We need a viewport for people running spectroscopy, pyrometry or a laser through the wall of a high-vacuum chamber: a fixed DN40 CF (2.75 inch) flange with a flat calcium fluoride window. These windows get scratched and fogged, and today that means scrapping the whole unit. I want the user to change the window from the air side with ordinary hand tools, while the flange stays on the vented chamber. It should take any stock 1 inch window: 25.4 mm across, 4.9 to 5.15 mm thick. Figure on 1,000 a year, at a middle price: fair for a lab, not a luxury item.

The vacuum side follows ISO 3669, with a 12.7 mm thick flange, the usual copper gasket and six M6 bolts, and helium must be able to reach the seal for leak testing. Plan for 1.3e-8 mbar inside, normal air outside, bakes at 150 °C and a helium leak below 1e-8 mbar l/s. There's never overpressure inside. Keep at least 17 mm of clear view, and no more than 22 mm overall thickness, because people want their optics close.

On the air side it has to take a 1.035"-40 lens tube, or a 30 mm cage: four 6 mm rods with 4-40 studs up to 5 mm long. Allow for 2 kg of optics on a horizontal port, with the centre of gravity up to 60 mm out from the flange face, and none of that load may go through the crystal. A 14 mm diameter socket must still reach the flange bolts with the rods fitted. Avoid bright metal around the beam on the optics side, and leave somewhere to screw and pin on a small accessory such as a shutter.

# The design

**What the crystal will tolerate**

Calcium fluoride is brittle, so I start with how it is held. Brazing or bonding gives the lowest leak, but the user can't undo it. So I clamp it, and seal it with rubber, which needs little force.

The air load is small. With the seal line at about 23 mm, one atmosphere gives π/4 × 23² × 0.101 = 42 N. For the thinnest window, treated as a simply supported disc, the bending stress is about 1.23 × 0.101 × (11.5/4.9)² = 0.7 MPa, against a strength of tens of MPa. The real danger is uneven clamping or metal on the faces.

One O-ring below and a metal shoulder above would be simplest. But stock windows vary by 0.25 mm, and one ring would take all of that: a gland that gives 23% squeeze on a 5 mm window would range from about 18 to 32%. The shoulder would also press on the crystal. I put an equal ring on each side, directly opposite each other, so the window is pressed but not bent and each ring takes half the variation.

The rings are a stock size, 20.35 × 1.78 mm in FKM, which stands the bake. Each sits on a 20.8 mm lip, a 2% stretch, which holds the upper ring in place during assembly. The lower lip also backs the seal, because the air pushes that ring inward. The stretched cord is about 1.76 mm, and the height from window to groove floor is 1.35 mm, so the squeeze is 23%. Over the window range it runs from about 20 to 28%. The groove is 2.5 mm wide and 72% full, rising to 76% with the thickest window, which leaves room for the rubber to grow in a bake.

The user mustn't have to judge the squeeze, so the retainer stops metal to metal on the flange and the machined depths set it. The window then stands 0.4 mm clear of metal on each face, and still about 0.33 mm with the thickest one. A 25.8 mm pocket centres it with 0.2 mm of play a side.

**Finding room between six bolts and four rods**

A threaded clamp ring needs no screws, but it would drag the upper ring round on the crystal and stop at an arbitrary angle, which is no use for a cage. I choose a retainer pulled straight down by six screws.

The same retainer should carry the optics. A separate adapter on a plain clamp plate would need about 3.1 mm for the screw heads, then 3.7 mm for the tube port and 1 mm or so for its shoulder. On a 12.7 mm flange that makes 20.5 mm, with another joint and its fixings. One piece 6.5 mm high brings the total to 19.2 mm.

The rods stand 21.2 mm from the axis and the flange bolts 29.35 mm. If a rod lines up with a bolt, only 5.1 mm remains from the bolt's axis to the rod, less than the 7 mm radius of the socket. Rods repeat every 90° and bolts every 60°, so the best angle puts every rod 15° from its nearest bolt. That leaves 7.4 mm, and the socket passes if the bolt is centred in its hole.

A plain round retainer that cleared the sockets could be only 44.7 mm across, and the rod holes would break out of its rim. So I make it 48.8 mm across with a 7.8 mm radius scallop at each bolt.

The clamp screws go midway between the bolts, on a 37.5 mm circle. Four of the heads then lie partly under rods, by 0.6 mm. A 6-32 cap head is about 3.5 mm high, taller than the 3.1 mm ledge the rods seat on. Countersunk heads solve this: with the seat opened to 8.2 mm, the highest standard head stays 0.24 mm below the rods. The cones also centre the retainer.

A 5 mm stud passes through the ledge and comes out 1.9 mm beneath it, where it would jack the retainer off its seat. The flange therefore gets 2 mm deep reliefs. The retainer fits in six positions, and with a four-rod cage that makes twelve reliefs.

**Optics load**

Two kilograms at 60 mm is 20 N × 0.06 m = 1.2 N m. Even if I take the pivot no farther out than the bottom of a scallop, the far screws have a 37.8 mm arm, so one of them alone would see 32 N. Tightened to 0.21 N m, each screw gives about 0.21/(0.2 × 0.00351) = 300 N. I estimate that the rings push back with about 200 N in all, some 33 N a screw, so the seat stays closed. The lens tube's thread sees at most 1,200/(π × 13.1²) = 2.2 N per mm of circumference, or about 2 MPa of shear, against some 200 MPa for the aluminium. A cage is harder on its studs. If each rod bends on its own, 5 N × 57 mm = 285 N mm pries at the stud. The nearby screw's countersink cuts into the rod's seat and leaves a lever of only about 2.2 mm on that side, so the stud sees about 130 N, or 33 MPa on a 4-40 thread's 3.9 mm² section; even soft stainless yields only near 200 MPa. The optics load passes through the seat and screws, not the window.

**The flange**

Stainless steel 304 suits the vacuum, the bake and the knife edge. The vacuum face follows the standard: a 48.3 mm recess, with the knife tip on 41.9 mm and 0.65 mm below the face, where a bench can't damage it. Two opposite leak-test grooves are 1.3 mm deep. The clamped gasket's back lies 1.0 mm below the face, so helium can pass behind it.

The screw holes are blind, so they can't leak into the chamber. They keep 3.2 mm of steel beneath the drill point, and a 5/16 inch screw engages about 4.4 mm of full thread, more than its diameter.

At 1,000 a year I turn the flange from bar on both sides, then drill, tap and groove it on a mill. Pocket and seal groove are cut in one chucking, and so are knife edge and recess. The seal faces need a fine turned finish with no radial marks. The flange is passivated and vacuum cleaned, and never tumbled, since that would bruise the knife edge.

**The retainer**

This piece stays in air, so aluminium 6061-T6 will do, and black anodising keeps down stray light. A die casting would need its own tool and still need its seat, threads and countersinks machined. I turn it from bar and mill the scallops and pockets while it is held on a stub, then turn it over to mill off the stub and cut the ring groove. Tumbling rounds its edges before anodising.

The tube port is 3.7 mm deep, with a 1.3 mm run-out below nearly three and a half turns of thread. The flat crown has four 2-56 holes and two 1.6 mm pin holes for an accessory.

Window, rings and screws are bought. The screws are blackened alloy steel and also stay in air.

**Putting it together**

The flange lies on its vacuum face. The sealing ring goes over its lip, then the window into the pocket. The second ring is stretched onto the retainer, which is lowered without dragging. The rings hold it about 0.8 mm off its seat, roughly one turn of the screws, so these are tightened crosswise a quarter turn at a time. Then comes the helium test, and a cap over the knife edge.

**Check against the brief**

- CF40 interface, 12.7 mm flange, helium access to the copper gasket: met.
- Any stock 1 inch window, 4.9 to 5.15 mm thick: it fits, with 20 to 28% squeeze with rings and depths at nominal size. The cord's ±0.08 mm alone widens that to about 17 to 31%, so I must still set the depth tolerances and test the thinnest window.
- Window changed from the air side: met with a hexagon key, but cage rods must come off first because they overhang four screws. The released window lies about flush with the flange, so a small suction cup helps.
- Clear view of 17 mm: met, 19.1 mm.
- Thickness of 22 mm: met, 19.2 mm.
- 1.3e-8 mbar, and leak below 1e-8 mbar l/s: to be tested. Helium permeates FKM, so the reading must be taken early. Once soaked, a ring 71 mm round, 1.35 mm high and 1.8 mm wide passes about 5e-7 mbar l/s (permeability 1e-7 cm²/s), over the limit. The buyer must say whether that counts; if so, rubber can't stay. The retainer's seat also needs a vent groove, to let helium reach the sealing ring quickly.
- Bake at 150 °C: within FKM's range; sealing after repeated bakes to be tested. I would limit heating to 2 °C a minute for the crystal's sake.
- Lens tube and cage, 2 kg at 60 mm, no load on the crystal: met by calculation. The tube thread is short, which is the price of the low height.
- 14 mm socket with rods fitted: met at nominal size, 14.8 mm of room. A bolt pushed 0.4 mm across its hole leaves 14.0 mm, so the position tolerances have to be worked out.
- No bright metal around the beam on the optics side: met in front of the window, with a black retainer and screws. The flange's outer face and its bore behind the window stay bare steel. Whether that face needs a black cover is a question for the buyer.
- Accessory fixing: met, though the hole pattern is my own and accessories must be made to it.
- Middle price at 1,000 a year: not costed; quotes are needed before release.

design.py (build123d, millimetres) builds the pieces and their assembly, and ends with product, the parts list, where each made piece names the folder of its shop programs. Its other words: order: each copy with the way it comes from, and how far; stands: false if it is held, hung or bolted down; mounted: what a wall, door or bench holds; part_of: the larger machine; carries: the load of its use; yearly: how many are made in a year; spec: the ratings, loads, sizes and flows of such a product.

FILE: design.py
"""CF40 viewport: a 1 inch CaF2 window, clamped between two O-rings by a screwed retainer."""
from math import radians, sqrt, tan

from build123d import *


# Flange and retainer meet at their z = 0; +z is the air side, -z the vacuum side.
# Flange: CF40, fixed, with through holes (ISO 3669)
FLANGE_D, FLANGE_T, RIM_CHAMFER = 69.9, 12.7, 0.7
BOLTS, BOLT_CIRCLE, BOLT_HOLE = 6, 58.7, 6.8
RECESS_D, RECESS_DEPTH = 48.3, 1.2  # takes the CF40 copper gasket
KNIFE_D, KNIFE_DEPTH, KNIFE_FLANK, KNIFE_BACK = 41.9, 0.65, 20, 70  # angles to the face
KNIFE_BITE = 1.0  # width of the flank that enters the copper
KNIFE_ROOT = 0.7  # flat between flank and wall, clear of the bitten gasket
LEAK_W, LEAK_DEPTH, LEAK_ANGLE = 1.5, 1.3, 30  # two grooves that lead helium behind the gasket
STUD_HOLE, STUD_DEPTH = 3.2, 2.0  # room for the ends of the cage rods' studs
APERTURE, BORE_CHAMFER = 19.1, 0.6
EDGE = 0.2  # chamfer at the mouths of holes and on the lips that the rings pass
RECESS_FLOOR = RECESS_DEPTH - FLANGE_T
KNIFE_TIP = KNIFE_DEPTH - FLANGE_T
KNIFE_FOOT_D = KNIFE_D - 2 * (RECESS_DEPTH - KNIFE_DEPTH) / tan(radians(KNIFE_BACK))
ROOT_FLOOR = KNIFE_TIP + ((RECESS_D - KNIFE_D) / 2 - KNIFE_ROOT) * tan(radians(KNIFE_FLANK))

# Window and rings
WINDOW_D, WINDOW_T, WINDOW_BEVEL = 25.4, 5.0, 0.2  # standard 1 inch optic
RING_BORE, CORD = 20.35, 1.78  # O-ring AS568-019
LIP_D = 20.8  # holds each ring by a stretch of 2%, and backs the seal against the air's pressure
POCKET_D = 25.8  # centres the window and is the outer wall of both grooves
GLAND, LIP_GAP = 1.35, 0.4  # window to groove floor (23% squeeze) and to lip
WINDOW_BOTTOM = -LIP_GAP - WINDOW_T
SEAL_FLOOR, SEAL_LIP = WINDOW_BOTTOM - GLAND, WINDOW_BOTTOM - LIP_GAP
CUSHION_FLOOR = GLAND - LIP_GAP

# Retainer: the edges of its scallops are rounded by tumbling and drawn sharp
RETAINER_D, RETAINER_H = 48.8, 6.5
TURNED_D = RETAINER_D + 0.2  # before the outline is milled
LEDGE_H, LEDGE_ROUND, CONE_D, CROWN_D, CROWN_ROUND = 3.1, 0.9, 46.6, 36.4, 0.6
SCALLOP_R, BLEND_R = 7.8, 1.0
TUBE_THREAD, TUBE_PITCH = 26.29, 0.635  # 1.035"-40 for a 1 inch lens tube
MOUTH_D, MOUTH_ANGLE, SHOULDER_H, BEVEL = 27.0, 30, 2.8, 1.6
MOUTH_SLOPE = tan(radians(MOUTH_ANGLE))
RELIEF_D, RELIEF_W = 26.6, 1.3  # run-out under three full turns of thread
COUNTERBORE_D = 8.2  # countersunk out to its wall, so that the highest head stays under the cage rods
CAGE_SQUARE, CAGE_ANGLE, SPOT_D = 30.0, 75, 6.4  # 30 mm cage system, rods of 6
CAGE_THREAD, CAGE_PITCH = 2.84, 0.635  # 4-40 UNC, through the ledge, for studs that stand out up to 5
CROWN_CIRCLE, CROWN_ANGLES = 33.4, (0, 60)
CROWN_THREAD, CROWN_PITCH, CROWN_CORE = 2.18, 0.454, 1.75  # 2-56 UNC
CROWN_TAP_DEPTH, CROWN_DRILL_DEPTH = 3.5, 4.7
PIN_CIRCLE, PIN_ANGLE, PIN_D = 31.4, 120, 1.6
PIN_DEPTH = 3.5

# Screws: 6-32 UNC x 5/16", countersunk, hexagon socket (ASME B18.3)
SCREWS, SCREW_CIRCLE, SCREW_ANGLE = 6, 37.5, 30
SCREW_D, SCREW_PITCH, SCREW_L = 3.51, 0.794, 7.9
HEAD_D, HEAD_ANGLE, KEY, KEY_DEPTH = 6.7, 82, 2.0, 1.7
HEAD_H = 2.46  # the standard's highest head, 7.8 across its sharp corner
SCREW_HOLE, SCREW_CORE, SCREW_TAP_DEPTH, SCREW_DRILL_DEPTH = 3.8, 2.7, 6.4, 7.8
DRILL_POINT = 140
HEAD_SLOPE = tan(radians(HEAD_ANGLE / 2))
HEAD_RIM = HEAD_H - (HEAD_D - SCREW_D) / 2 / HEAD_SLOPE
HEAD_TOP = LEDGE_H - (COUNTERBORE_D - HEAD_D) / 2 / HEAD_SLOPE + HEAD_RIM

# Hole patterns
BOLT_PLACES = PolarLocations(BOLT_CIRCLE / 2, BOLTS).locations
SCREW_PLACES = PolarLocations(SCREW_CIRCLE / 2, SCREWS, SCREW_ANGLE).locations
CAGE_PLACES = PolarLocations(CAGE_SQUARE / sqrt(2), 4, CAGE_ANGLE).locations
STUD_PLACES = PolarLocations(CAGE_SQUARE / sqrt(2), 2 * SCREWS, CAGE_ANGLE).locations  # however the retainer is turned
CROWN_PLACES = [place for angle in CROWN_ANGLES for place in PolarLocations(CROWN_CIRCLE / 2, 2, angle)]
PIN_PLACES = PolarLocations(PIN_CIRCLE / 2, 2, PIN_ANGLE).locations


def blind_hole(core, depth, thread=None, thread_depth=None):
    """The room of a drilled hole below z = 0, chamfered and tapped if it has a thread."""
    wall = [(core / 2, 0)]
    if thread:
        wall = [(thread / 2 + EDGE, 0), (thread / 2, -EDGE), (thread / 2, -thread_depth), (core / 2, -thread_depth)]
    point = core / 2 / tan(radians(DRILL_POINT / 2))
    with BuildPart() as hole:
        with BuildSketch(Plane.XZ):
            Polygon((0, 0), *wall, (core / 2, -depth), (0, -depth - point), align=None)
        revolve(axis=Axis.Z)
    return hole.part


def make_flange():
    bore, rim = APERTURE / 2, FLANGE_D / 2
    with BuildPart() as flange:
        # Turned section: seal lip and groove, window pocket, rim, gasket recess, knife edge
        with BuildSketch(Plane.XZ) as section:
            Polygon((bore, SEAL_LIP), (LIP_D / 2, SEAL_LIP), (LIP_D / 2, SEAL_FLOOR),
                    (POCKET_D / 2, SEAL_FLOOR), (POCKET_D / 2, 0), (rim, 0), (rim, -FLANGE_T),
                    (RECESS_D / 2, -FLANGE_T), (RECESS_D / 2, ROOT_FLOOR), (RECESS_D / 2 - KNIFE_ROOT, ROOT_FLOOR),
                    (KNIFE_D / 2, KNIFE_TIP), (KNIFE_FOOT_D / 2, RECESS_FLOOR), (bore, RECESS_FLOOR), align=None)
            chamfer(section.vertices().group_by(Axis.X)[-1], RIM_CHAMFER)
            chamfer(section.vertices().sort_by_distance((bore, RECESS_FLOOR))[0], BORE_CHAMFER)
            for corner in (bore, SEAL_LIP), (LIP_D / 2, SEAL_LIP), (POCKET_D / 2, 0):
                chamfer(section.vertices().sort_by_distance(corner)[0], EDGE)
        revolve(axis=Axis.Z)
        # Bolt holes, chamfered on both faces
        with Locations(BOLT_PLACES):
            Hole(BOLT_HOLE / 2)
        chamfer(flange.edges(Select.LAST).filter_by(GeomType.CIRCLE), EDGE)
        # Screw holes are blind, so that none leaks into the chamber
        with Locations(SCREW_PLACES):
            add(blind_hole(SCREW_CORE, SCREW_DRILL_DEPTH, SCREW_D, SCREW_TAP_DEPTH), mode=Mode.SUBTRACT)
        # Stud reliefs, so that no cage rod jacks the retainer off its seat
        with Locations(STUD_PLACES):
            add(blind_hole(STUD_HOLE, STUD_DEPTH), mode=Mode.SUBTRACT)
        chamfer(flange.edges(Select.LAST).filter_by(GeomType.CIRCLE).group_by(Axis.Z)[-1], EDGE)
        # Leak-test grooves from the root of the flank to the rim
        with BuildSketch(Plane.XY.offset(-FLANGE_T)):
            Rectangle(FLANGE_D, LEAK_W, rotation=LEAK_ANGLE)
            Circle(RECESS_D / 2 - KNIFE_ROOT, mode=Mode.SUBTRACT)
        extrude(amount=LEAK_DEPTH, mode=Mode.SUBTRACT)
    return flange.part


def retainer_outline():
    """The rim, with a scallop round each flange bolt for its washer and wrench."""
    with BuildSketch() as outline:
        Circle(RETAINER_D / 2)
        with Locations(BOLT_PLACES):
            Circle(SCALLOP_R, mode=Mode.SUBTRACT)
        fillet([v for v in outline.vertices() if Vector(v).length > CONE_D / 2], BLEND_R)
    return outline.sketch


def retainer_pockets():
    """Screw counterbores, four of them blended into the spot face of a cage rod."""
    with BuildSketch() as pockets:
        with Locations(SCREW_PLACES):
            Circle(COUNTERBORE_D / 2)
        with Locations(CAGE_PLACES):
            Circle(SPOT_D / 2)
        offset(amount=BLEND_R)
        offset(amount=-BLEND_R)
    return pockets.sketch


def make_retainer():
    bore, rim, thread = APERTURE / 2, TURNED_D / 2, TUBE_THREAD / 2
    foot = (CONE_D + (CONE_D - CROWN_D) * LEDGE_H / (RETAINER_H - LEDGE_H)) / 2
    with BuildPart() as retainer:
        # Crown and cone above the ledge, with the pockets and their broken edges
        with BuildSketch(Plane.XZ) as crown:
            Polygon((0, 0), (foot, 0), (CROWN_D / 2, RETAINER_H), (0, RETAINER_H), align=None)
            fillet(crown.vertices().sort_by_distance((CROWN_D / 2, RETAINER_H))[0], CROWN_ROUND)
        revolve(axis=Axis.Z)
        extrude(retainer_pockets(), RETAINER_H, both=True, mode=Mode.SUBTRACT)
        chamfer([edge for edge in retainer.edges(Select.NEW) if edge.center().Z > EDGE], EDGE)
        split(bisect_by=Plane.XY.offset(LEDGE_H))
        # Ledge, with the ring groove in its seat
        with BuildSketch(Plane.XZ) as ledge:
            Polygon((0, 0), (LIP_D / 2, 0), (LIP_D / 2, CUSHION_FLOOR), (POCKET_D / 2, CUSHION_FLOOR),
                    (POCKET_D / 2, 0), (rim, 0), (rim, LEDGE_H), (0, LEDGE_H), align=None)
            fillet(ledge.vertices().sort_by_distance((rim, LEDGE_H))[0], LEDGE_ROUND)
            for corner in (LIP_D / 2, 0), (POCKET_D / 2, 0):
                chamfer(ledge.vertices().sort_by_distance(corner)[0], EDGE)
        revolve(axis=Axis.Z)
        # Bore: aperture, bevel, shoulder, relief, thread, mouth
        with BuildSketch(Plane.XZ):
            Polygon((0, 0), (bore, 0), (bore, SHOULDER_H - BEVEL), (bore + BEVEL, SHOULDER_H),
                    (RELIEF_D / 2, SHOULDER_H), (RELIEF_D / 2, SHOULDER_H + RELIEF_W), (thread, SHOULDER_H + RELIEF_W),
                    (thread, RETAINER_H - (MOUTH_D / 2 - thread) * MOUTH_SLOPE), (MOUTH_D / 2, RETAINER_H),
                    (0, RETAINER_H), align=None)
        revolve(axis=Axis.Z, mode=Mode.SUBTRACT)
        # Scalloped outline
        extrude(retainer_outline(), RETAINER_H, both=True, mode=Mode.INTERSECT)
        # Screw seats and cage rod holes
        with Locations((0, 0, LEDGE_H)):
            with Locations(SCREW_PLACES):
                CounterSinkHole(SCREW_HOLE / 2, COUNTERBORE_D / 2, counter_sink_angle=HEAD_ANGLE)
            with Locations(CAGE_PLACES):
                CounterSinkHole(CAGE_THREAD / 2, CAGE_THREAD / 2 + EDGE, counter_sink_angle=90)
        # Accessory holes and pin holes in the crown
        with Locations((0, 0, RETAINER_H)):
            with Locations(CROWN_PLACES):
                add(blind_hole(CROWN_CORE, CROWN_DRILL_DEPTH, CROWN_THREAD, CROWN_TAP_DEPTH), mode=Mode.SUBTRACT)
            with Locations(PIN_PLACES):
                add(blind_hole(PIN_D, PIN_DEPTH), mode=Mode.SUBTRACT)
    return retainer.part


def make_window():
    with BuildPart() as window:
        with BuildSketch():
            Circle(WINDOW_D / 2)
        extrude(amount=WINDOW_T)
        chamfer(window.edges().filter_by(GeomType.CIRCLE), WINDOW_BEVEL)
    return window.part


def make_o_ring():
    # Drawn as sold; fitted, it is stretched over the lip and flattened to the gland's height
    with BuildPart() as ring:
        Torus((RING_BORE + CORD) / 2, CORD / 2)
    return ring.part


def make_screw():
    """The origin is the middle of the head's top."""
    shank, tip = SCREW_D / 2, SCREW_PITCH / 2
    with BuildPart() as screw:
        with BuildSketch(Plane.XZ):
            Polygon((0, 0), (HEAD_D / 2, 0), (HEAD_D / 2, -HEAD_RIM), (shank, -HEAD_H),
                    (shank, tip - SCREW_L), (shank - tip, -SCREW_L), (0, -SCREW_L), align=None)
        revolve(axis=Axis.Z)
        with BuildSketch():
            RegularPolygon(KEY / 2, 6, major_radius=False)
        extrude(amount=-KEY_DEPTH, mode=Mode.SUBTRACT)
        with Locations((0, 0, -KEY_DEPTH)):
            Cone(0, KEY / 2, KEY / 4, align=(Align.CENTER, Align.CENTER, Align.MAX), mode=Mode.SUBTRACT)
    return screw.part


AXIS_H = FLANGE_D / 2
UPRIGHT = Location((0, 0, AXIS_H), (90, 0, 0))

if __name__ == "__main__":
    ring, screw = make_o_ring(), make_screw()
    assembly = Compound(children=[
        UPRIGHT * make_flange(),  # Flange-1
        UPRIGHT * Location((0, 0, SEAL_FLOOR + GLAND / 2)) * ring,  # O-ring-1
        UPRIGHT * Location((0, 0, WINDOW_BOTTOM)) * make_window(),  # Window-1
        UPRIGHT * Location((0, 0, CUSHION_FLOOR - GLAND / 2)) * ring,  # O-ring-2
        UPRIGHT * make_retainer(),  # Retainer-1
        *[UPRIGHT * place * Location((0, 0, HEAD_TOP)) * screw for place in SCREW_PLACES],  # Screw
    ])

AIR_SIDE, VACUUM_SIDE = [0, -1, 0], [0, 1, 0]
product = {
    "name": "CF40 viewport with CaF2 window",
    "yearly": 1000,
    "pieces": {
        "Flange": {"folder": "flange", "material": "stainless steel 304", "finish": "stainless steel"},
        "Retainer": {"folder": "retainer", "material": "aluminium 6061-T6", "finish": "black anodised"},
        "Window": {"bought": "CaF2 optical window 25.4 x 5, uncoated", "material": "calcium fluoride",
                   "finish": "clear", "grams": 8},
        "O-ring": {"bought": f"ORING {RING_BORE}x{CORD}", "material": "rubber FKM", "finish": "black rubber"},
        "Screw": {"bought": "countersunk socket screw 6-32 UNC x 5/16 in, ASME B18.3", "material": "alloy steel",
                  "finish": "blackened steel", "grams": 0.8,
                  "threads": [{"male": True, "d": SCREW_D, "pitch": SCREW_PITCH,
                               "from": [0, 0, -HEAD_H], "to": [0, 0, -SCREW_L]}]},
    },
    "order": [  # built lying flat with the air side up
        {"put": ["Flange-1"]},
        *[{"put": [copy], "from": AIR_SIDE, "travel": 15} for copy in ("O-ring-1", "Window-1")],
        # The retainer carries its ring, stretched on the lip
        {"group": "clamp", "steps": [{"put": ["Retainer-1"]},
                                     {"put": ["O-ring-2"], "from": VACUUM_SIDE, "travel": 15}]},
        {"put": ["@clamp"], "from": AIR_SIDE, "travel": 15},
        # The screws are turned in crosswise by quarter turns until the retainer seats, 0.21 N m at most
        {"put": [f"Screw-{k + 1}" for k in range(SCREWS)], "from": AIR_SIDE, "travel": 15},
    ],
    "stands": False,
    "mounted": ["Flange-1"],  # by six bolts on a copper gasket, which are sold apart
    "part_of": "vacuum chamber",
    "carries": [
        {"on": ["Window-1"], "newtons": 42, "way": VACUUM_SIDE},  # one atmosphere inside the sealing ring
        {"on": ["Retainer-1"], "newtons": 20},  # a lens tube or cage with its optics
    ],
    "spec": {
        "mates": [["Flange-1", "CF40 flange", [0, FLANGE_T, AXIS_H], VACUUM_SIDE],
                  ["Retainer-1", "1.035-40"], ["Retainer-1", "4-40"], ["Retainer-1", "2-56"]],
        "vacuum": ["Flange-1", "O-ring-1", "Window-1"],
        "wetted": ["Flange-1", "O-ring-1", "Window-1"],
        "mbar": 1.3e-8, "bake_c": 150, "range_c": [20, 150],
        "bar": 1,  # the air outside; it has no rating for pressure from inside
        "size": [FLANGE_D, FLANGE_T + RETAINER_H, FLANGE_D], "grams": 330,
    },
}
